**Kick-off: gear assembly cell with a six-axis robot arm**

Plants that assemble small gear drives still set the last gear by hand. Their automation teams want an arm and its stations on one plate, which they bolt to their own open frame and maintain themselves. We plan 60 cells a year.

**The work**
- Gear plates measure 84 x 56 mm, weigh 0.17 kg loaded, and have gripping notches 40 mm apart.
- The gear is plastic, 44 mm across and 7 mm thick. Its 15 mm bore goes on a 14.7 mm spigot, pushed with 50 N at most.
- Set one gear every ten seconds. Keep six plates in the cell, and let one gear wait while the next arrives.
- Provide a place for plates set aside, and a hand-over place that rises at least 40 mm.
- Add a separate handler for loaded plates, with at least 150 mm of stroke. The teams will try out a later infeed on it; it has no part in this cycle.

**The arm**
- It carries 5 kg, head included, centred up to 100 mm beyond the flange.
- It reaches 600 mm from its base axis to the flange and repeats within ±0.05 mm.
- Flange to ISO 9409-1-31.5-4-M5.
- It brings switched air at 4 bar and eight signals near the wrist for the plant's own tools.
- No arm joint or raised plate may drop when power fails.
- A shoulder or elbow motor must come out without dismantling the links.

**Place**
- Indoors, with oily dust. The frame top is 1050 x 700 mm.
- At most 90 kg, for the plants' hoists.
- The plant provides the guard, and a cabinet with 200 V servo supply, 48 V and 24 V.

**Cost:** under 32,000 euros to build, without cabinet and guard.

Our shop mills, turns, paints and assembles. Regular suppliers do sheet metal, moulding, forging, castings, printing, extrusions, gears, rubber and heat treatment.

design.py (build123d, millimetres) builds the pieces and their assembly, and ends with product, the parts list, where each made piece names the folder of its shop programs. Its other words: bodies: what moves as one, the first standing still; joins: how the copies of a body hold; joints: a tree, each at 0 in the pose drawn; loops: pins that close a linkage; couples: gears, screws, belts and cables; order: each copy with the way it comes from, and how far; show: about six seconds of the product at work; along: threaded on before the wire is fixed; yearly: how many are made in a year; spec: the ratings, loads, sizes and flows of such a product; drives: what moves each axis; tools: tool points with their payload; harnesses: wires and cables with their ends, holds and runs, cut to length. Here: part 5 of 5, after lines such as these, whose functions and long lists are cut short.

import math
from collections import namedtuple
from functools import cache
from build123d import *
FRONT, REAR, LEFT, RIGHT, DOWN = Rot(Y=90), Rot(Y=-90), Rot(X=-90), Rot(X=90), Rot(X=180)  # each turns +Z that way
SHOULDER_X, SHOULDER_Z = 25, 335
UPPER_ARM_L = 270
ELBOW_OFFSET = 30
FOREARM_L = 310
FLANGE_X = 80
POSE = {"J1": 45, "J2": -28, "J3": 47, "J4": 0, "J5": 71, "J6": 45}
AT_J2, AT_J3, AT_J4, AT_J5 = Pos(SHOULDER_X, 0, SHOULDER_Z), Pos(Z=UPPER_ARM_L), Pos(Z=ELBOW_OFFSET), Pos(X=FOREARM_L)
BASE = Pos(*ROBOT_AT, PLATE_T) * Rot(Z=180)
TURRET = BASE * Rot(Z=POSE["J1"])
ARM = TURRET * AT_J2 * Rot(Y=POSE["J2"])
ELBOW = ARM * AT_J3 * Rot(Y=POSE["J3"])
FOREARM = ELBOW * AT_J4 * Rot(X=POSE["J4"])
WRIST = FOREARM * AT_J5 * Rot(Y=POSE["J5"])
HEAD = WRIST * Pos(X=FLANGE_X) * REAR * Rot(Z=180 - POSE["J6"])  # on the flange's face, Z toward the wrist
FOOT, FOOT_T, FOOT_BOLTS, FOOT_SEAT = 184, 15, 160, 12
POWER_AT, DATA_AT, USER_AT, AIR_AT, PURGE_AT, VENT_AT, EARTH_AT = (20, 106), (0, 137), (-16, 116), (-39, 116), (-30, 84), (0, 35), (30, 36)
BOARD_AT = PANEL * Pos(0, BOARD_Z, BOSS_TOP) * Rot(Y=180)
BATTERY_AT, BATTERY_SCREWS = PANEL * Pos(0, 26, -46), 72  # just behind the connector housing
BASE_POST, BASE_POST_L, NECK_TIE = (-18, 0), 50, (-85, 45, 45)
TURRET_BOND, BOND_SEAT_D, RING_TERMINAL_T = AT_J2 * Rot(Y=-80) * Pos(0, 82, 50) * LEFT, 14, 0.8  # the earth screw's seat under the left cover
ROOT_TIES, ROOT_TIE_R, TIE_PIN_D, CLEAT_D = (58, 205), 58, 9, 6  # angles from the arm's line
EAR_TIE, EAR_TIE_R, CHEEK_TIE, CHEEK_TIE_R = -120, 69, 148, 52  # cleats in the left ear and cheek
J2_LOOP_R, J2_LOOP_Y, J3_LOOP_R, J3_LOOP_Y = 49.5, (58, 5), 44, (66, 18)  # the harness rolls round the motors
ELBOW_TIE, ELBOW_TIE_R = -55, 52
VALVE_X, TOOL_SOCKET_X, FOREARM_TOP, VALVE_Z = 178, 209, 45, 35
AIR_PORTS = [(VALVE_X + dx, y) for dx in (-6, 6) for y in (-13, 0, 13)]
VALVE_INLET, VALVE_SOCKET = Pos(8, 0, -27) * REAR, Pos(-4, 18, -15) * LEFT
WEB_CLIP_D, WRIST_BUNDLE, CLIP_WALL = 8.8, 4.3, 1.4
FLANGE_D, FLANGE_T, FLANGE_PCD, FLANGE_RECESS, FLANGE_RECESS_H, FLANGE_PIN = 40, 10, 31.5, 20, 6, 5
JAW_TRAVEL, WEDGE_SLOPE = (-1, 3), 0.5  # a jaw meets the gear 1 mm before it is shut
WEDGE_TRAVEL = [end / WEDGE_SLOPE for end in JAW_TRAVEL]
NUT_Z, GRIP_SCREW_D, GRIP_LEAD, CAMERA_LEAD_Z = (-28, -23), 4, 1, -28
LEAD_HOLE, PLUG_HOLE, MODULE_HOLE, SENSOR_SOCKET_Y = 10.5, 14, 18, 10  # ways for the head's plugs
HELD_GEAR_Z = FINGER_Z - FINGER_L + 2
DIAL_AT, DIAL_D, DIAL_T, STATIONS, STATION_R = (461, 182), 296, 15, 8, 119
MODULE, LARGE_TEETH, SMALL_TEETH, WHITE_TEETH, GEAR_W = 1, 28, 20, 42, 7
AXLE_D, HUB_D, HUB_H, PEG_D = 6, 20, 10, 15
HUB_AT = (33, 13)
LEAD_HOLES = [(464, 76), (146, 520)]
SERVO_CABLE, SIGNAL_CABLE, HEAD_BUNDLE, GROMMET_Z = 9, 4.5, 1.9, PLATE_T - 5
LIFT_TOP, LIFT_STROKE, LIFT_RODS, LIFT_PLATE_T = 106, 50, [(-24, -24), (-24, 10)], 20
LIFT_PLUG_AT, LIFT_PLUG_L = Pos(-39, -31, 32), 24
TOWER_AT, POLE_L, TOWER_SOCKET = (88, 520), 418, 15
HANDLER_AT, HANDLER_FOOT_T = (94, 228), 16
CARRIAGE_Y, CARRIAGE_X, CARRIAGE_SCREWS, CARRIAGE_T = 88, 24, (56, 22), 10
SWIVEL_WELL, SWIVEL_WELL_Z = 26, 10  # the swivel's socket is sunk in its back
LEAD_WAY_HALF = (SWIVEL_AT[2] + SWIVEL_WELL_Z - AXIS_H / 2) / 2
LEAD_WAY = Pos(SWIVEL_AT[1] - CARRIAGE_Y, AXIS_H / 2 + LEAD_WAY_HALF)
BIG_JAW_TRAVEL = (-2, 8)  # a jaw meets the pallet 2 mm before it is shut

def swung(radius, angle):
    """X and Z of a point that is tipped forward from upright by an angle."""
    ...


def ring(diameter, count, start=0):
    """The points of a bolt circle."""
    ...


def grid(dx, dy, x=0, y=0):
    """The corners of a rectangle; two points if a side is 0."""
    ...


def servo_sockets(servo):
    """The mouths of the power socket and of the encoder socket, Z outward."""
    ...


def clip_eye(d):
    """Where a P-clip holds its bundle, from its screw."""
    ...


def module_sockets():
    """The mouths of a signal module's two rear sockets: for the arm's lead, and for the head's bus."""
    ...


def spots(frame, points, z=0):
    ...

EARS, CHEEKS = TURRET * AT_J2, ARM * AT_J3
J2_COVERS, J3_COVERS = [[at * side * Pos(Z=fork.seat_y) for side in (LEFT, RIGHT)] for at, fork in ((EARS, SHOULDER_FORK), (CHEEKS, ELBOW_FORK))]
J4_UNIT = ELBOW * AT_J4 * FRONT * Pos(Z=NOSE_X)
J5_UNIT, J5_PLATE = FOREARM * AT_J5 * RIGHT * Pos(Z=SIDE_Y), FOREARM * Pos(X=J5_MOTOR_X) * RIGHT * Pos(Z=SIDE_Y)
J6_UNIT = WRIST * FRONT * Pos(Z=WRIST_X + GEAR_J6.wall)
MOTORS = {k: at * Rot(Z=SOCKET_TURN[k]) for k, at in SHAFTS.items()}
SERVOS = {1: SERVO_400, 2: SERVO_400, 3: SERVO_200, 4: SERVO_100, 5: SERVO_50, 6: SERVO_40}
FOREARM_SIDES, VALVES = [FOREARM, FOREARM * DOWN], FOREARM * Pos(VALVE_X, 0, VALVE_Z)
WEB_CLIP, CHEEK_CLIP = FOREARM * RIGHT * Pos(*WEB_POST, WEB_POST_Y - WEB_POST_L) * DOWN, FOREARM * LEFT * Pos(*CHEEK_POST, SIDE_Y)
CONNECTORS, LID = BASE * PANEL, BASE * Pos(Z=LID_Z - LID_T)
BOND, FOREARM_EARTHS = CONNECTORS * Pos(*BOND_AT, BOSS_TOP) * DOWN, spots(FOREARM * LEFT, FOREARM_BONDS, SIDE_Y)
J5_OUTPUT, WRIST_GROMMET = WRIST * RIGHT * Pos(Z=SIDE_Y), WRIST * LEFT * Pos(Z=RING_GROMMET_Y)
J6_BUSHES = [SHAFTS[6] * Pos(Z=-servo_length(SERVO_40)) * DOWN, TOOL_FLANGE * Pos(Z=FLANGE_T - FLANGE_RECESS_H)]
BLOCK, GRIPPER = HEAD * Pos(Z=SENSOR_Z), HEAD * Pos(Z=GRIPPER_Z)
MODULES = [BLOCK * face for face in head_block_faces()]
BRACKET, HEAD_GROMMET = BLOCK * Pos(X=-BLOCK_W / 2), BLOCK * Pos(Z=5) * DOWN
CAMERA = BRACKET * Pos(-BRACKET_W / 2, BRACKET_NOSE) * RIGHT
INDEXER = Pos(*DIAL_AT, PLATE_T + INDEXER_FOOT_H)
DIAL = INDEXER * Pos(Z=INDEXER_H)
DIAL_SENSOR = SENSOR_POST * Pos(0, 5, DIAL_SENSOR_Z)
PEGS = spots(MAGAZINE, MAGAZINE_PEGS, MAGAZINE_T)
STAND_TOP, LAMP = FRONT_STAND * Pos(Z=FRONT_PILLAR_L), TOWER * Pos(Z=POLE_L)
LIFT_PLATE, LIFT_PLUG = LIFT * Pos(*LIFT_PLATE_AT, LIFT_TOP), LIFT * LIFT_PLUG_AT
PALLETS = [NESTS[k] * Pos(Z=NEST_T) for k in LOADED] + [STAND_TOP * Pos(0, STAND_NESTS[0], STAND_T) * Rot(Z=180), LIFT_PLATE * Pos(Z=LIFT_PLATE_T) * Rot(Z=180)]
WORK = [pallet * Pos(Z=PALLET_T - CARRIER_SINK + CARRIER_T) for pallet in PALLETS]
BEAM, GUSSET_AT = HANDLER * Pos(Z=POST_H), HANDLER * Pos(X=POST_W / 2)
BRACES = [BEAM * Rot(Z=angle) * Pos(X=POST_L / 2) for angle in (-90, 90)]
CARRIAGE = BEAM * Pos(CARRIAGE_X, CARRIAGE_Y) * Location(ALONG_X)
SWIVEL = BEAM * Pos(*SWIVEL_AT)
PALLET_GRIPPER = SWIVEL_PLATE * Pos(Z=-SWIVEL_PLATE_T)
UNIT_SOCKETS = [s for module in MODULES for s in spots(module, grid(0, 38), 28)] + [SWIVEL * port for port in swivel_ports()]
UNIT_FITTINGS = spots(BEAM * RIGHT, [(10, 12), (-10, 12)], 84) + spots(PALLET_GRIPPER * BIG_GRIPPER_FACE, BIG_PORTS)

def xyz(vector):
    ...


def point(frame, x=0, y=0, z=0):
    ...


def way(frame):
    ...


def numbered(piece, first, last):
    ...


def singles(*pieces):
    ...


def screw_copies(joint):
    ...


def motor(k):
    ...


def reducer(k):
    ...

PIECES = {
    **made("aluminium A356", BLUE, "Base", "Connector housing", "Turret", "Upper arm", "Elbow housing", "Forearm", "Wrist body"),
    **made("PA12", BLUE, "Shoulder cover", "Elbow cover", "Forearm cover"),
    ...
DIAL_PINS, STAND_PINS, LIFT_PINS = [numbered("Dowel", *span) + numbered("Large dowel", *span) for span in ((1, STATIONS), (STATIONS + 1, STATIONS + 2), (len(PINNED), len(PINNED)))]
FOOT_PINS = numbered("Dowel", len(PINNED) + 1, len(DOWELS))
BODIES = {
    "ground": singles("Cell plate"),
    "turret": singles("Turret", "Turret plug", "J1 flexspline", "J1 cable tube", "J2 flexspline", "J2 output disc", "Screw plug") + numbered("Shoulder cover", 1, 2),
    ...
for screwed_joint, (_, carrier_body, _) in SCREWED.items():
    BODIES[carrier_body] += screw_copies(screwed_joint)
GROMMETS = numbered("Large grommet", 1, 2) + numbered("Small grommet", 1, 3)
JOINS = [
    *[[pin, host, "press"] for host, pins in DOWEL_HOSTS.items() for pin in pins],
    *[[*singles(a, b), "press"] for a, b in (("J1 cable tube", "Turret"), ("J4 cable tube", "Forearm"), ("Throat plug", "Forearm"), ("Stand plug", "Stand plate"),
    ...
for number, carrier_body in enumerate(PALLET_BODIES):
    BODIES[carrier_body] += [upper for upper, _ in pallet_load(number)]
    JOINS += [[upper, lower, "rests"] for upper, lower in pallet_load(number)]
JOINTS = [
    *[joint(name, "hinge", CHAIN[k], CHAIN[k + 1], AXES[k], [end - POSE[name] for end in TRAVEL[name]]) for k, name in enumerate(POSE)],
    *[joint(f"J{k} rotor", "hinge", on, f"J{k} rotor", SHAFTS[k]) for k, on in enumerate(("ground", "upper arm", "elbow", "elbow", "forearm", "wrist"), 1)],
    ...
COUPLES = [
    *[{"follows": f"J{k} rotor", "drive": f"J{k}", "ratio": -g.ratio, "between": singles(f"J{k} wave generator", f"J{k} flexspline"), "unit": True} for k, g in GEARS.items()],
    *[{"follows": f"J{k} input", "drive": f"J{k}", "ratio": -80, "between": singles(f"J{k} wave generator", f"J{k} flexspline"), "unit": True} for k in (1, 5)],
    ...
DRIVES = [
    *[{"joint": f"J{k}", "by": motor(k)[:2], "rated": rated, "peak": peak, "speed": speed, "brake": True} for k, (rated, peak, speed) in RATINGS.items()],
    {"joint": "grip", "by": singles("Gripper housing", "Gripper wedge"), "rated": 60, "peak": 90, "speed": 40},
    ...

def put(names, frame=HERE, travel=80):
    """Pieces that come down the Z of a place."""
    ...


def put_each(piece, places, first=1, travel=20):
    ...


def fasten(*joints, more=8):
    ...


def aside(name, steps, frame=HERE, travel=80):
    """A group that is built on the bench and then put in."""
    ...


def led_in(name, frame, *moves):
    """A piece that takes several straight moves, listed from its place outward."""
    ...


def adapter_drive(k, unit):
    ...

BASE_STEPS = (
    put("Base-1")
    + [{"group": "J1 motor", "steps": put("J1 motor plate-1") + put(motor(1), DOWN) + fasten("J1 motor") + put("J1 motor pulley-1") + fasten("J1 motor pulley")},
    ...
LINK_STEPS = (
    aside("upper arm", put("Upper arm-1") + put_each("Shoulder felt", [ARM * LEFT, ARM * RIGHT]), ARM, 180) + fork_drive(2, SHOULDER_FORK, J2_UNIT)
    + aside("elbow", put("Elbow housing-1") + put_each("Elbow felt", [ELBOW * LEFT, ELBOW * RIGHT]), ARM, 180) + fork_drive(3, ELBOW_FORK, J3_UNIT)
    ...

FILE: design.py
WRIST_STEPS = (
    aside("wrist body", put("Wrist body-1") + put(numbered("Wrist dowel", 1, 2), J5_UNIT, 20), J4_UNIT, 100) + put(reducer(5), J5_UNIT, 30)
    + fasten("J5 reducer", "wrist body")
    + put("Wrist ring-1", WRIST * LEFT, 30) + put(singles("Wrist bearing inner ring", "Wrist bearing outer ring"), WRIST * LEFT, 20) + fasten("wrist ring")
    + put("Circlip-1", WRIST * LEFT, 10)
    + aside("J5 motor", put("J5 motor plate-1") + put(motor(5), J5_PLATE * DOWN) + fasten("J5 motor"), J5_PLATE, 90) + fasten("J5 motor plate")
    + put("Tension block-1", J5_PLATE, 20) + fasten("tension block") + put("J5 pulley-1", J5_PLATE, 20) + fasten("J5 motor pulley")
    + [{"put": ["J5 belt-1"], "in_place": "wound"}] + put("J5 reducer pulley-1", J5_PLATE, 20) + fasten("J5 reducer pulley", "belt tension")
    + aside("J6 drive", adapter_drive(6, J6_UNIT) + put("J6 bush-1", J6_BUSHES[0], 20) + put("J6 cable tube-1", J6_UNIT, 110), J6_UNIT, 90) + fasten("J6 reducer")
    + aside("tool flange", put("Tool flange-1") + put("J6 bush-2", J6_BUSHES[1], 20), J6_UNIT, 20) + fasten("tool flange", "turret earth", "forearm earth")
    + put("Wrist grommet-1", WRIST * LEFT, 20))
CLOSING_STEPS = (
    put("Bottom cover-1", DOWN, 40) + fasten("bottom cover") + put("Signal socket-2", FOREARM, 20) + put("Housing gasket-1", CONNECTORS)
    + aside("connector housing", put("Connector housing-1") + put(singles("Power socket", "Data socket", "Signal socket", "Vent") + numbered("Air inlet", 1, 2), CONNECTORS, 20)
            + put("Encoder board-1", BASE * BOARD_AT) + fasten("board", "earth", "earth wire"), CONNECTORS) + fasten("connector housing")
    + put_each("Shoulder cover", J2_COVERS) + put_each("Elbow cover", J3_COVERS) + put_each("Forearm cover", [side * LEFT for side in FOREARM_SIDES], travel=30)
    + fasten("shoulder covers", "elbow covers", "forearm covers"))
HEAD_STEPS = (
    aside("head adapter", put("Head adapter-1") + put("Flange dowel-1"), DOWN, 20) + fasten("head adapter") + put("Force sensor-1", DOWN, 20) + fasten("force sensor")
    + put("Head grommet-1", DOWN, 20)
    + put("Head block-1", DOWN, 20) + fasten("head block") + put(singles("Gripper housing", "Gripper spindle", "Gripper wedge") + numbered("Gripper jaw", 1, 2), DOWN, 20) + fasten("gripper")
    + put_each("Signal module", MODULES) + fasten("signal modules") + put_each("Unit socket", UNIT_SOCKETS[:4])
    + aside("head bracket", put("Head bracket-1") + put("Teach pin-1", DOWN) + put(singles("Camera", "Camera lens"), CAMERA) + fasten("camera"), BRACKET * REAR, 30)
    + fasten("head bracket") + put(numbered("Gear finger", 1, 2), DOWN, 20) + fasten("right finger", "left finger"))
DIAL_STEPS = (
    put(singles("Indexer foot", "Sensor post", "Magazine post")) + put(singles("Indexer housing", "Indexer flange")) + fasten("indexer", "posts")
    + put("Dial sensor-1") + fasten("dial sensor") + put("Magazine plate-1") + fasten("magazine") + put(numbered("Magazine peg", 1, 2))
    + aside("dial", put("Dial-1") + put(DIAL_PINS) + put(numbered("Nest", 1, STATIONS)) + fasten("nests")) + fasten("dial"))
STAND_STEPS = (
    put(["Twin clamp-1", "Foot clamp-1", "Foot clamp-2"]) + put(numbered("Front pillar", 1, 2) + singles("Rear pillar", "Tower pole")) + fasten("lower clamps", "clamp feet")
    + aside("stand top", put("Stand plate-1") + put(STAND_PINS + ["Stand plug-1"]) + put("Twin clamp-2", DOWN) + fasten("stand plate")) + fasten("upper clamp")
    + aside("lift", put("Cross clamp-1") + put(singles("Lift body", "Lift spindle", "Lift slide"), REAR) + put("Lift plug-1", DOWN, 20) + fasten("lift", "spare threads"))
    + fasten("cross clamp") + put("Stand plug-2")
    + aside("lift plate", put("Lift plate-1") + put(LIFT_PINS)) + fasten("lift plate")
    + put(singles("Tower base", "Tower neck", "Tower dome", "Amber tier", "Green tier", "White tier")) + fasten("tower light"))
HANDLER_STEPS = (
    aside("handler post", put("Handler foot-1") + put("Handler post-1") + fasten("handler post")
          + put([f"Slot nut-{k}" for k in (1, 2, 5, 7)], travel=220) + put([f"Slot nut-{k}" for k in (3, 4, 6, 8)], travel=220))
    + fasten("handler foot") + put("Gusset-1") + put_each("Axis brace", [brace * FRONT for brace in BRACES]) + fasten("gusset foot", "slot nuts")
    + put(singles("Axis beam", "Axis drive housing", "Axis end block", "Axis carriage")) + fasten("linear axis")
    + put("Carriage plate-1", CARRIAGE) + fasten("carriage plate")
    + aside("handler head", put(singles("Swivel housing", "Swivel shaft")) + put("Swivel plate-1", DOWN) + fasten("swivel plate")
            + put(singles("Pallet gripper housing", "Pallet gripper cover") + numbered("Pallet gripper jaw", 1, 2), DOWN) + fasten("pallet gripper", "gripper cover")
            + put(numbered("Pallet finger", 1, 2), DOWN) + fasten("rear finger", "front finger"), CARRIAGE, 20)
    + fasten("swivel") + put_each("Unit socket", UNIT_SOCKETS[4:], 5) + put_each("Unit fitting", UNIT_FITTINGS))
LOADING_STEPS = (
    [step for piece, each in (("Pallet", 1), ("Gear plate", 1), ("Large gear", 2), ("Gear hub", 1)) for step in put(numbered(piece, 1, each * len(PALLETS)), travel=25)]
    + [step for k in range(3) for step in put(numbered("Small gear", 1, 3 * len(PALLETS))[k::3], travel=25)]
    + put(numbered("White gear", 1, 5), travel=25) + put("White gear-6", travel=25) + led_in("White gear-7", HEAD, (0, 0, GEAR_W + 1.2), (0, -50, 0)))
ORDER = (put("Cell plate-1") + put(FOOT_PINS) + DIAL_STEPS + HANDLER_STEPS + STAND_STEPS + put(GROMMETS, DOWN, 20)
         + aside("robot", BASE_STEPS + LINK_STEPS + WRIST_STEPS + CLOSING_STEPS + HEAD_STEPS, travel=300)
         + [step for name, (_, y) in zip(screw_copies("robot"), grid(FOOT_BOLTS, FOOT_BOLTS)) for step in led_in(name, BASE, (0, 0, 130), (0, y, 0))] + LOADING_STEPS)

# ================================================================ wiring
# The amplifiers, the supplies and the two-channel stop circuit stand in the controller's cabinet. Its stop button and the guard's switch open the contactors
# of the amplifiers' mains, of the 48 V rail and of the 24 V drive rail, and drop the brake rail, so that springs apply the brakes of all six joints, the lift and the pallet gripper.
#   200 V, three phases   six amplifiers > power socket > "Arm" > motors: J1, J2 2.6 A on AWG20, J3 1.5 A on AWG24, J4 to J6 1.1 A on AWG26
#                         at the joints' peak torques the amplifiers give 5.6 A at most to J1 and J2, 3.8 A to J3 and 3 A to the others
#   24 V brakes, 1.8 A    six brake outputs > power socket > "Arm" > brakes, 0.3 A each
#   earth, under 0.1 ohm  power socket > "Earth" > connector housing and base; "Arm" > a screw in the turret and one in the forearm, each on AWG18;
#                         "Arm" > the J2 and J3 motors' frames on AWG20, and so upper arm and elbow; a second screw in the forearm > J5 and J6 motors, and so the wrist
#   5 V encoders, 0.6 A   data socket > "Data" > fuse on the encoder board > "Arm" > encoders; a screened pair from each goes back to its amplifier,
#                         and the screens meet the connector housing at a screw of the board
#   3.6 V backup          battery pack > "Battery" > diode and buffer on the encoder board > "Arm" > encoders
#   24 V user, 1 A        user socket > "Arm" > ten wires to the tool socket, seven to the valve island
#   24 V head, 0.6 A      user socket > "Arm", through J6 > plug on the first signal module > "Head" > second module, gripper, force sensor, camera;
#                         with it a CAN pair, screened as far as the wrist and twisted beyond
#   air, 4 bar            inlet > "Arm" > valve island > six fittings on the forearm, for the user's own tools
#   48 V, 6.3 A           the cabinet's drives > "Indexer" (2.1 A) and "Linear axis" (4.2 A), through the plate
#   24 V drives, 5 A      "Linear axis" > the axis's flat cable > "Swivel" (4.2 A) > its slip ring > "Pallet gripper"; "Lift" (0.8 A, peak 2.5 A); a CAN pair with each
#   24 V cell, 0.3 A      the cabinet's inputs and outputs > "Tower" and "Dial sensor", through the plate
# The arm's wires are fine-stranded and lie loose and greased in the joints, so that each takes the twist by itself. The head's are drawn through the J6 drive before it goes in.
PHASES = {400: ("AWG20", 2.6), 200: ("AWG24", 1.5), 100: ("AWG26", 1.1), 50: ("AWG26", 1.0), 40: ("AWG26", 0.9)}
USER_WIRES, VALVE_WIRES, POWER_PITCH = 10, 7, 3.6
HEAD_PINS = USER_WIRES + VALVE_WIRES  # in the user socket the head's wires follow these
HEAD_CHAIN = ["module", "second", "gripper", "force", "camera"]
HEAD_BUS = [("+24V", "red", 0.6), ("0V", "black", 0.6), ("CAN_H", "white", 0.03), ("CAN_L", "blue", 0.03)]


def heading(frame, x=0, y=0, z=0):
    return xyz(((frame * Pos(x, y, z)).position - frame.position).normalized())


def end(copy, by, mouth, **more):
    return {"on": copy, "by": by, "at": point(mouth), "out": way(mouth), "row": heading(mouth, x=1), **more}


def earth_ring(copy, face, out, screw):
    return {"on": copy, "by": "ring M4", "at": point(face), "out": heading(face, *out), "row": way(face), "after": screw}


def contact_rings(pitch):
    """The contacts of a round socket, in rings from its middle."""
    return [(0, 0)] + [p for k in (1, 2, 3) for p in ring(2 * k * pitch, 6 * k)]


def solder_cups(copy, back, count, pitch):
    return end(copy, "solder", back, pins={str(k): point(back, *p) for k, p in enumerate(contact_rings(pitch)[:count], 1)})


def hold(frame, at, along, tie=None):
    return {**({"tie": tie} if tie else {}), "at": point(frame, *at), "along": heading(frame, *along)}


def round_axis(radius, angle, y):
    x, z = swung(radius, angle)
    return x, y, z


def axis_tie(frame, copy, radius, angle, y, sense):
    return hold(frame, round_axis(radius, angle, y), round_axis(sense, angle + 90, 0), copy)


def clipped(copy, eye):
    return {"by": copy, "at": point(eye), "along": way(eye)}


def rolling_loop(frame, radius, levels, start, turn, finish):
    """Round a joint's motor on one level, through a U, and back on the other."""
    sense = 1 if turn > start else -1
    return ([point(frame, *round_axis(radius, angle, levels[0])) for angle in range(start + 25 * sense, turn + sense, 25 * sense)]
            + [point(frame, *round_axis(radius, turn + 28 * sense, sum(levels) / 2))]
            + [point(frame, *round_axis(radius, angle, levels[1])) for angle in range(turn, finish + 15 * sense, -30 * sense)])


def motor_ends(k):
    power, signal = [MOTORS[k] * mouth for mouth in servo_sockets(SERVOS[k])]
    case = f"J{k} {('motor stator', 'encoder', 'brake')[(k - 1) // 2]}-1"
    more = {"keyed": f"label J{k}", **({"after": case} if k == 4 else {})}  # J4 is plugged before its drive goes into the elbow
    return {f"m{k}": end(case, "Micro-Fit 2x3" if SERVOS[k].watts >= 200 else "JST PA 6", power, **more), f"e{k}": end(case, "JST GH 6", signal, **more)}


def board_socket(k):
    """The board's socket that serves an encoder, and the pin before its six."""
    return ("main axes", 6 * (k - 1)) if k <= 3 else ("wrist axes", 6 * (k - 4))


def motor_wires(k):
    (size, amps), (socket, first) = PHASES[SERVOS[k].watts], board_socket(k)
    power = [(f"{phase}{k}", f"{size} PTFE flex 600 V {colour}", amps) for phase, colour in zip("UVW", ("red", "white", "black"))]
    power += [("PE", f"AWG{20 if k <= 3 else 22} PTFE flex 600 V green-yellow", 0), (f"BRK{k}+", "AWG26 PTFE flex orange", 0.3), (f"BRK{k}-", "AWG26 PTFE flex brown", 0.3)]
    feeds = [("GND", "black", 0.1), ("+5V_ENC", "red", 0.1), ("VBAT", "violet", 0.001)]
    return ([[net, "wrist earth.1" if net == "PE" and k > 4 else f"power.{6 * (k - 1) + pin}", f"m{k}.{pin}", wire, load] for pin, (net, wire, load) in enumerate(power, 1)]
            + [[net, f"{socket}.{first + pin}", f"e{k}.{pin}", f"AWG28 PTFE flex {colour}", load] for pin, (net, colour, load) in enumerate(feeds, 1)])


def pair_cores(k, source_pin, target_pin):
    return [[f"SD{k}{sign}", str(source_pin + n), str(target_pin + n), colour, 0.02] for n, (sign, colour) in enumerate((("+", "blue"), ("-", "white")))]


def screened_pair(source, target, cores):
    return {"kind": "2x0.08 screened twisted pair PTFE torsion robot cable", "d": 1.8, "from": source, "to": target, "cores": cores}


def encoder_pair(k):
    """J6's pair loses its screen at the cheek clip, with the CAN pair, and crosses J5 as loose wires."""
    socket, first = board_socket(k)
    target, pin = (f"e{k}", 4) if k < 6 else ("screen end", 6)
    return screened_pair(socket, target, [["SCREEN", str(first + 4), str(pin), "clear", 0], *pair_cores(k, first + 5, pin + 1)])


def bus_wires(source, target, first_pin=0, size="AWG28", share=1):
    return [[net, f"{source}.{first_pin + pin}", f"{target}.{pin}", f"{size} PTFE flex {colour}", round(amps * (share if pin < 3 else 1), 2)]
            for pin, (net, colour, amps) in enumerate(HEAD_BUS, 1)]


def bus_link(name, after, source, target, length, size, share, *via):
    """The four leads that come out of one unit, plugged into the next."""
    return {"name": name, "after": after, "ends": {"feed": source, "unit": target}, "runs": [["feed", length, *via, "unit"]],
            "wires": bus_wires("feed", "unit", 0, size, share)}


def cell_cable(name, after, unit, grommet, hole, kind, d, amps, length, *via):
    """A cable that comes up from the cabinet through the plate. It gets its plug after threading, and its grommet once the slack is drawn back."""
    return {"name": name, "after": after, "ends": {"unit": {**unit, "fitted_in_place": True}, "cabinet": {"by": "open", "at": [*hole, 0], "out": [0, 0, 1]}},
            "holds": {"plate": {**clipped(grommet, Pos(*hole, GROMMET_Z)), "after": grommet}}, "runs": [["unit", length, *via, "plate", GROMMET_Z, "cabinet"]],
            "cables": [{"kind": kind, "d": d, "from": "unit", "to": "cabinet", "amps": amps}]}


POWER_BACK, DATA_BACK, USER_BACK, AIR_BACK = [place * DOWN for place in spots(CONNECTORS, [POWER_AT, DATA_AT, USER_AT, AIR_AT], -8)]
HARNESSES = [
    {"name": "Arm", "after": "@tool flange",
     "ends": {"power": solder_cups("Power socket-1", POWER_BACK, 36, POWER_PITCH), "user": solder_cups("Signal socket-1", USER_BACK, HEAD_PINS + len(HEAD_BUS) + 1, 2.1),
              "inlet": end("Air inlet-1", "fitting", AIR_BACK), "main axes": {"board": "Encoder board-1", "ref": "J2"}, "wrist axes": {"board": "Encoder board-1", "ref": "J4"},
              "turret earth": earth_ring("Turret-1", TURRET * TURRET_BOND, (0, 1), screw_copies("turret earth")[0]),
              **{name: earth_ring("Forearm-1", face, (-1, 0), screw) for name, face, screw in zip(("forearm earth", "wrist earth"), FOREARM_EARTHS, screw_copies("forearm earth"))},
              **{name: plug for k in SERVOS for name, plug in motor_ends(k).items()},
              "tool": solder_cups("Signal socket-2", FOREARM * Pos(TOOL_SOCKET_X, 0, FOREARM_TOP - 8) * DOWN, USER_WIRES, 2.4),
              "valves": end("Valve island-1", "JST GH 7", VALVES * VALVE_SOCKET), "air": end("Valve island-1", "fitting", VALVES * VALVE_INLET),
              "screen end": {"by": "strip", "body": "forearm", **hold(CHEEK_CLIP * clip_eye(WRIST_BUNDLE), (0, 0, -16), (0, 0, 1))},
              "head": end("Signal module-1", "JST GH 4", MODULES[0] * module_sockets()[0], fitted_in_place=True)},
     "holds": {"hood": hold(BASE, (-122, 36, 66), (1, 0.4, -0.8)), "neck": hold(BASE * Pos(*NECK_TIE), (0, 0, 8.4), (1, 0, 0), "Base-1"),
               "post": hold(BASE, (BASE_POST[0] + 9.5, 0, 95), (0, 0, 1), "Base cable post-1"),
               "ear": axis_tie(EARS, "Turret-1", EAR_TIE_R - 8.5, EAR_TIE, J2_LOOP_Y[0], 1),
               "root": axis_tie(ARM, "Upper arm-1", J2_LOOP_R, ROOT_TIES[1], J2_LOOP_Y[1], -1),
               "shaft": axis_tie(ARM, "Upper arm-1", J2_LOOP_R, ROOT_TIES[0], J2_LOOP_Y[1], -1),
               "arm": hold(ARM, (2, 16, 92), (-0.2, 0.45, 1)),
               "cheek": axis_tie(CHEEKS, "Upper arm-1", J3_LOOP_R, CHEEK_TIE, J3_LOOP_Y[0], -1),
               "elbow": axis_tie(ELBOW, "Elbow housing-1", J3_LOOP_R, ELBOW_TIE, J3_LOOP_Y[1], 1),
               "web": clipped("Web clip-1", WEB_CLIP * clip_eye(WEB_CLIP_D)), "side": clipped("Cheek clip-1", CHEEK_CLIP * clip_eye(WRIST_BUNDLE)),
               "ring": {**clipped("Wrist grommet-1", WRIST_GROMMET), "after": "Wrist grommet-1"},
               "wrist": {**hold(WRIST, (-16, 18.2, 0), (-1, 0, 0), "J6 encoder-1"), "after": "J6 encoder-1"},
               "block": {**clipped("Head grommet-1", HEAD_GROMMET), "after": "Head grommet-1"}},
     "runs": [["power", 130, "hood"], ["user", 115, "hood"], ["inlet", 110, "hood"],
              ["hood", 85, point(BASE, -136, 14, 96), "m1"], ["hood", 70, point(BASE, -128, 14, 88), "e1"],
              ["hood", 43, "neck"], ["main axes", 105, point(BASE, -116, 2, 62), point(BASE, -114, 20, 60), "hood"],
              ["wrist axes", 90, point(BASE, -114, -12, 66), point(BASE, -110, 18, 62), "hood"],
              ["neck", 130, point(BASE, -40, 40, 55), point(BASE, -14, 14, 62), "post"],
              ["post", 280, point(BASE, z=135), point(TURRET, 0, -3, 200), point(TURRET, 2, 14, 226), point(TURRET, 2, 46, 236), point(TURRET, -8, 58, 270), "ear"],
              ["ear", 225, *rolling_loop(EARS, J2_LOOP_R + 3, J2_LOOP_Y, EAR_TIE, -70, ROOT_TIES[1] - 360 + POSE["J2"]), "root"],
              ["ear", 66, point(EARS, *round_axis(50, -105, 68)), point(EARS, *round_axis(31, -100, 73)), "turret earth"],
              ["root", 133, *[point(ARM, *round_axis(J2_LOOP_R, angle, J2_LOOP_Y[1])) for angle in (170, 135, 100)], "shaft"],
              ["shaft", 85, "arm"], ["arm", 60, "m2"], ["arm", 60, "e2"],
              {"via": ["arm", 170, point(ARM, -4, 40, 126), point(ARM, -4, 59, 151), point(ARM, -2, 65, 195), "cheek"], "cover": "braid"},
              ["cheek", 278, *rolling_loop(CHEEKS, J3_LOOP_R, (J3_LOOP_Y[0], J3_LOOP_Y[1] + 4), CHEEK_TIE, 110, ELBOW_TIE + 360 + POSE["J3"]), "elbow"],
              ["elbow", 60, point(ELBOW, -36, 32, 6), "m3"], ["elbow", 80, point(ELBOW, -36, 34, 6), "e3"],
              ["elbow", 90, point(ELBOW, -8, 4, 48), "m4"], ["elbow", 85, point(ELBOW, -8, 12, 48), "e4"],
              ["elbow", 220, point(ELBOW, -10, 8, 39), point(ELBOW, 22, 0, 35), point(ELBOW * AT_J4, 50), point(ELBOW * AT_J4, 130), "web"],
              ["web", 32, "air"], ["web", 47, "m5"], ["web", 47, "e5"], ["web", 67, point(FOREARM, 178, 20, 2), point(FOREARM, 176, 33, 13), "valves"],
              ["web", 125, point(FOREARM, 184, -18, -12), point(FOREARM, 200, -20, 8), point(FOREARM, 202, -8, 22), "tool"],
              ["web", 90, point(FOREARM, 186, 20, 2), point(FOREARM, 206, 42, 12), "forearm earth"],
              ["web", 95, point(FOREARM, 186, 22, -12), point(FOREARM, 206, 42, -14), "wrist earth"],
              ["web", 110, point(FOREARM, 186, 22, -4), point(FOREARM, 208, 43, -2), "screen end", 17, "side"],
              ["side", 65, point(FOREARM * AT_J5, -12, 50), "ring"], ["ring", 16, "m6"], ["ring", 16, "e6"],
              {"via": ["ring", 27, point(WRIST, -9, 25), "wrist", 176, point(WRIST, -27, 17), point(WRIST, -33, 9), point(WRIST, -20), point(HEAD), "block", 62, point(BLOCK, 2, 0, -26), "head"],
               "cover": "twisted"}],

     "wires": [wire for k in SERVOS for wire in motor_wires(k)]
     + [["PE", f"power.{pin}", f"{link} earth.1", "AWG18 PTFE flex 600 V green-yellow"] for pin, link in ((28, "forearm"), (34, "turret"))]
     + [[f"USER{n}", f"user.{n}", f"tool.{n}", "AWG28 PTFE flex grey", 0.5] for n in range(1, USER_WIRES + 1)]
     + [[f"VALVE{n}", f"user.{USER_WIRES + n}", f"valves.{n}", "AWG28 PTFE flex yellow", 0.07] for n in range(1, VALVE_WIRES + 1)]
     + bus_wires("user", "head", HEAD_PINS)[:2] + bus_wires("screen end", "head")[2:]
     + [[net, f"screen end.{source}", f"e6.{pin}", f"AWG28 PTFE flex {colour}", amps] for net, source, pin, colour, amps in pair_cores(6, 7, 5)],
     "cables": [*[encoder_pair(k) for k in SERVOS], {"kind": "PU hose 4x2.5, torsion-rated for robots", "d": 4, "from": "inlet", "to": "air"},
                screened_pair("user", "screen end", [[net, str(HEAD_PINS + pin), str(pin), colour, amps]
                                                     for pin, (net, colour, amps) in enumerate([*HEAD_BUS[2:], ("CAN_SCREEN", "clear", 0)], 3)])]},
    {"name": "Earth", "after": screw_copies("earth wire")[0],
     "ends": {"power": end("Power socket-1", "solder", POWER_BACK * Pos(*contact_rings(POWER_PITCH)[-1])),
              "housing": earth_ring("Connector housing-1", BOND, (0, 1), screw_copies("earth wire")[0])},
     "runs": [["power", 42, point(BOND, 10, 32, 6), "housing"]], "wires": [["PE", "power.1", "housing.1", "AWG18 PTFE 600 V green-yellow"]]},
    {"name": "Data", "after": "Encoder board-1",
     "ends": {"data": solder_cups("Data socket-1", DATA_BACK, 14, 2.4), "board": {"board": "Encoder board-1", "ref": "J1"}},
     "runs": [["data", 148, point(BASE, -138, -14, 128), point(BASE, -130, -24, 90), point(BASE, -127, -10, 44), "board"]],
     "wires": [["+5V", "data.1", "board.1", "AWG24 PTFE red", 0.6], ["GND", "data.2", "board.2", "AWG24 PTFE black", 0.6]],
     "cables": [{"kind": "2x0.08 twisted pair PTFE", "d": 1.5, "from": "data", "to": "board", "cores": pair_cores(k, 2 * k + 1, 2 * k + 1)} for k in SERVOS]},
    {"name": "Battery", "after": "Battery pack-1",
     "ends": {"pack": end("Battery pack-1", "lead", BASE * BATTERY_AT * Pos(22, 10, -9) * LEFT, pitch=2), "board": {"board": "Encoder board-1", "ref": "J3"}},
     "runs": [["pack", 105, point(BASE, -118, -8, 50), point(BASE, -128, 24, 44), "board"]],
     "wires": [["BAT+", "pack.1", "board.1", "AWG26 red", 0.001], ["GND", "pack.2", "board.2", "AWG26 black", 0.001]]},
    {"name": "Head", "after": "Head block-1",
     "ends": {**{name: end(f"Signal module-{k + 1}", "JST PA 4", MODULES[k] * module_sockets()[1], keyed="all alike on one bus") for k, name in enumerate(HEAD_CHAIN[:2])},
              "force": end("Force sensor-1", "JST PA 4", BLOCK * Pos(Y=SENSOR_SOCKET_Y) * DOWN, keyed="all alike on one bus", after="Force sensor-1"),
              "gripper": end("Gripper housing-1", "JST PA 4", GRIPPER, keyed="all alike on one bus"),
              "camera": end("Camera-1", "JST GH 4", CAMERA * Pos(Y=CAMERA_LEAD_Z) * DOWN)},
     "holds": {"fork": hold(BLOCK, (-4, 5, -44), (0, 0, 1))},
     "runs": [["module", 34, "fork"], ["second", 33, "fork"], ["force", 45, "fork"], ["gripper", 26, "fork"],
              ["camera", 105, point(BRACKET, -2, -34, CAMERA_LEAD_Z), point(BRACKET, -2, -4, CAMERA_LEAD_Z), point(BRACKET, 12, 0, CAMERA_LEAD_Z), "fork"]],
     "wires": [wire for k, pair in enumerate(zip(HEAD_CHAIN, HEAD_CHAIN[1:])) for wire in bus_wires(*pair, share=1 - k / 4)]},
    bus_link("Swivel", "Carriage plate-1", end("Axis carriage-1", "lead", CARRIAGE * LEAD_WAY * Pos(Y=-LEAD_WAY_HALF), pitch=1.4),
             end("Swivel housing-1", "Micro-Fit 2x2", CARRIAGE * LEAD_WAY * Pos(0, LEAD_WAY_HALF, CARRIAGE_T + SWIVEL_WELL) * DOWN), 66, "AWG22", 7,
             point(CARRIAGE * LEAD_WAY, z=5), point(CARRIAGE * LEAD_WAY, 0, LEAD_WAY_HALF, CARRIAGE_T)),
    bus_link("Pallet gripper", "Swivel plate-1", end("Swivel shaft-1", "lead", SWIVEL * Pos(10, 0, 3) * REAR, pitch=1.4),
             end("Pallet gripper housing-1", "JST PA 4", PALLET_GRIPPER), 62, "AWG24", 3, point(SWIVEL, 2, 0, 20), point(SWIVEL, -6, 0, 12)),
    cell_cable("Indexer", "Indexer foot-1", end("Indexer housing-1", "Micro-Fit 2x4", INDEXER * DOWN), GROMMETS[0], DIAL_AT, "screened hybrid servo cable", SERVO_CABLE, 2.1, 30),
    cell_cable("Linear axis", "Gusset-1", end("Axis beam-1", "Micro-Fit 2x6", BEAM * DOWN), GROMMETS[1], HANDLER_AT, "screened hybrid servo cable", SERVO_CABLE, 4.2, 218),
    cell_cable("Tower", "Tower pole-1", end("Tower neck-1", "JST PH 4", LAMP * Pos(Z=9) * DOWN), GROMMETS[2], TOWER_AT, "4x0.14 control cable", SIGNAL_CABLE, 0.2, 440),
    cell_cable("Dial sensor", "Dial sensor-1", end("Dial sensor-1", "M8 3", DIAL_SENSOR * Pos(0, 8, -10) * DOWN), GROMMETS[3], LEAD_HOLES[0],
               "3x0.14 sensor cable", SIGNAL_CABLE, 0.05, 44),
    cell_cable("Lift", "@lift", end("Lift body-1", "M8 4", LIFT_PLUG * Pos(Z=-LIFT_PLUG_L) * DOWN, drawn="Lift plug-1"), GROMMETS[4], LEAD_HOLES[1],
               "4x0.25 screened cable in two pairs", SIGNAL_CABLE, 0.8, 105),
]


# ================================================================ the product
def carry(place, above=0):
    """The joint moves that bring the held gear, level, over a place."""
    x, y, z = place.position - BASE.position
    out, up = math.hypot(x, y) - SHOULDER_X, z + above - HELD_GEAR_Z + FLANGE_X - SHOULDER_Z
    span, forearm = math.hypot(out, up), math.hypot(FOREARM_L, ELBOW_OFFSET)
    lean = math.degrees(math.atan2(out, up) - math.acos((UPPER_ARM_L ** 2 + span ** 2 - forearm ** 2) / (2 * UPPER_ARM_L * span)))
    elbow_out, elbow_up = swung(UPPER_ARM_L, lean)
    dip = math.degrees(math.atan2(elbow_up - up, out - elbow_out) + math.atan2(ELBOW_OFFSET, FOREARM_L))
    angles = {"J1": math.degrees(math.atan2(-y, -x)), "J2": lean, "J3": dip - lean, "J4": 0, "J5": 90 - dip}
    return {name: round(angle - POSE[name], 3) for name, angle in angles.items()}


INDEX = -360 / STATIONS
BARE_HUB = DIAL * Rot(Z=INDEX) * DIAL.inverse() * WORK[1] * Pos(*HUB_AT, HUB_H)
BARE_PEG = PEGS[1] * Pos(Z=HUB_H)
# The dial brings a pallet; the arm sets a gear on its hub, swings clear and goes to the magazine for the next.
SHOW = [
    {"move": {"dial": INDEX, **carry(BARE_HUB, 30), "J6": -30, "slide": -60, "rear jaw": BIG_JAW_TRAVEL[1], "front jaw": BIG_JAW_TRAVEL[1]}, "seconds": 0.9},
    {"move": carry(BARE_HUB, 10), "seconds": 0.2},
    {"move": {**carry(BARE_HUB, 0.2), "swivel": 90}, "seconds": 0.5},
    {"move": {"grip": WEDGE_TRAVEL[1]}, "seconds": 0.3},
    {"move": {"grip": 0, "rear jaw": 0, "front jaw": 0}, "seconds": 0.3},
    {"move": carry(BARE_HUB, 10), "seconds": 0.2},
    {"move": {**carry(BARE_HUB, 150), "swivel": 0, "lift": LIFT_STROKE}, "seconds": 0.6},
    {"move": {"J1": 40, "J2": 15, "J3": -40, "J4": 60, "J5": -25, "J6": 90, "slide": 100}, "seconds": 1.1},
    {"move": {**carry(BARE_PEG, 90), "J6": 45, "dial": 2 * INDEX}, "seconds": 0.8},
    *[{"move": carry(BARE_PEG, above), "seconds": 0.2} for above in (30, 10, 0.2, 10, 90)],
    {"move": {**dict.fromkeys(POSE, 0), "slide": 0, "lift": 0}, "seconds": 0.6},
]
# The joints' ranges are the bare arm's; the controller keeps it off the stations and its own base, and the head off the arm.
# The cell works bolted to an open frame, behind the user's interlocked guard; neither is part of it.
product = {
    "name": "Gear assembly cell with a six-axis robot arm",
    "yearly": 60,
    "pieces": PIECES,
    "bodies": BODIES,
    "joins": JOINS,
    "joints": JOINTS,
    "couples": COUPLES,
    "loops": [{"type": "slot", "between": [jaw, "wedge"], "at": point(GRIPPER, 7 * side, 0, -58), "axis": way(GRIPPER * LEFT),
               "along": way(GRIPPER * Rot(Y=-side * math.degrees(math.atan(WEDGE_SLOPE))))} for jaw, side in (("right jaw", 1), ("left jaw", -1))],
    "drives": DRIVES,
    "tools": [{"on": "Tool flange-1", "at": point(HEAD), "payload_kg": 5}],
    "harnesses": HARNESSES,
    "order": ORDER,
    "show": SHOW,
    "spec": {"grams": 73000,  # 28 kg for the arm; the 45 kg of plate, stations and head are an estimate
             "mates": [["Tool flange-1", f"PCD {FLANGE_PCD}"]],
             "flows": [{"of": "air", "bar": 4, "in": point(CONNECTORS, *AIR_AT, 10), "out": point(FOREARM, *AIR_PORTS[4], FOREARM_TOP + 10), "bore": 2}]},
}
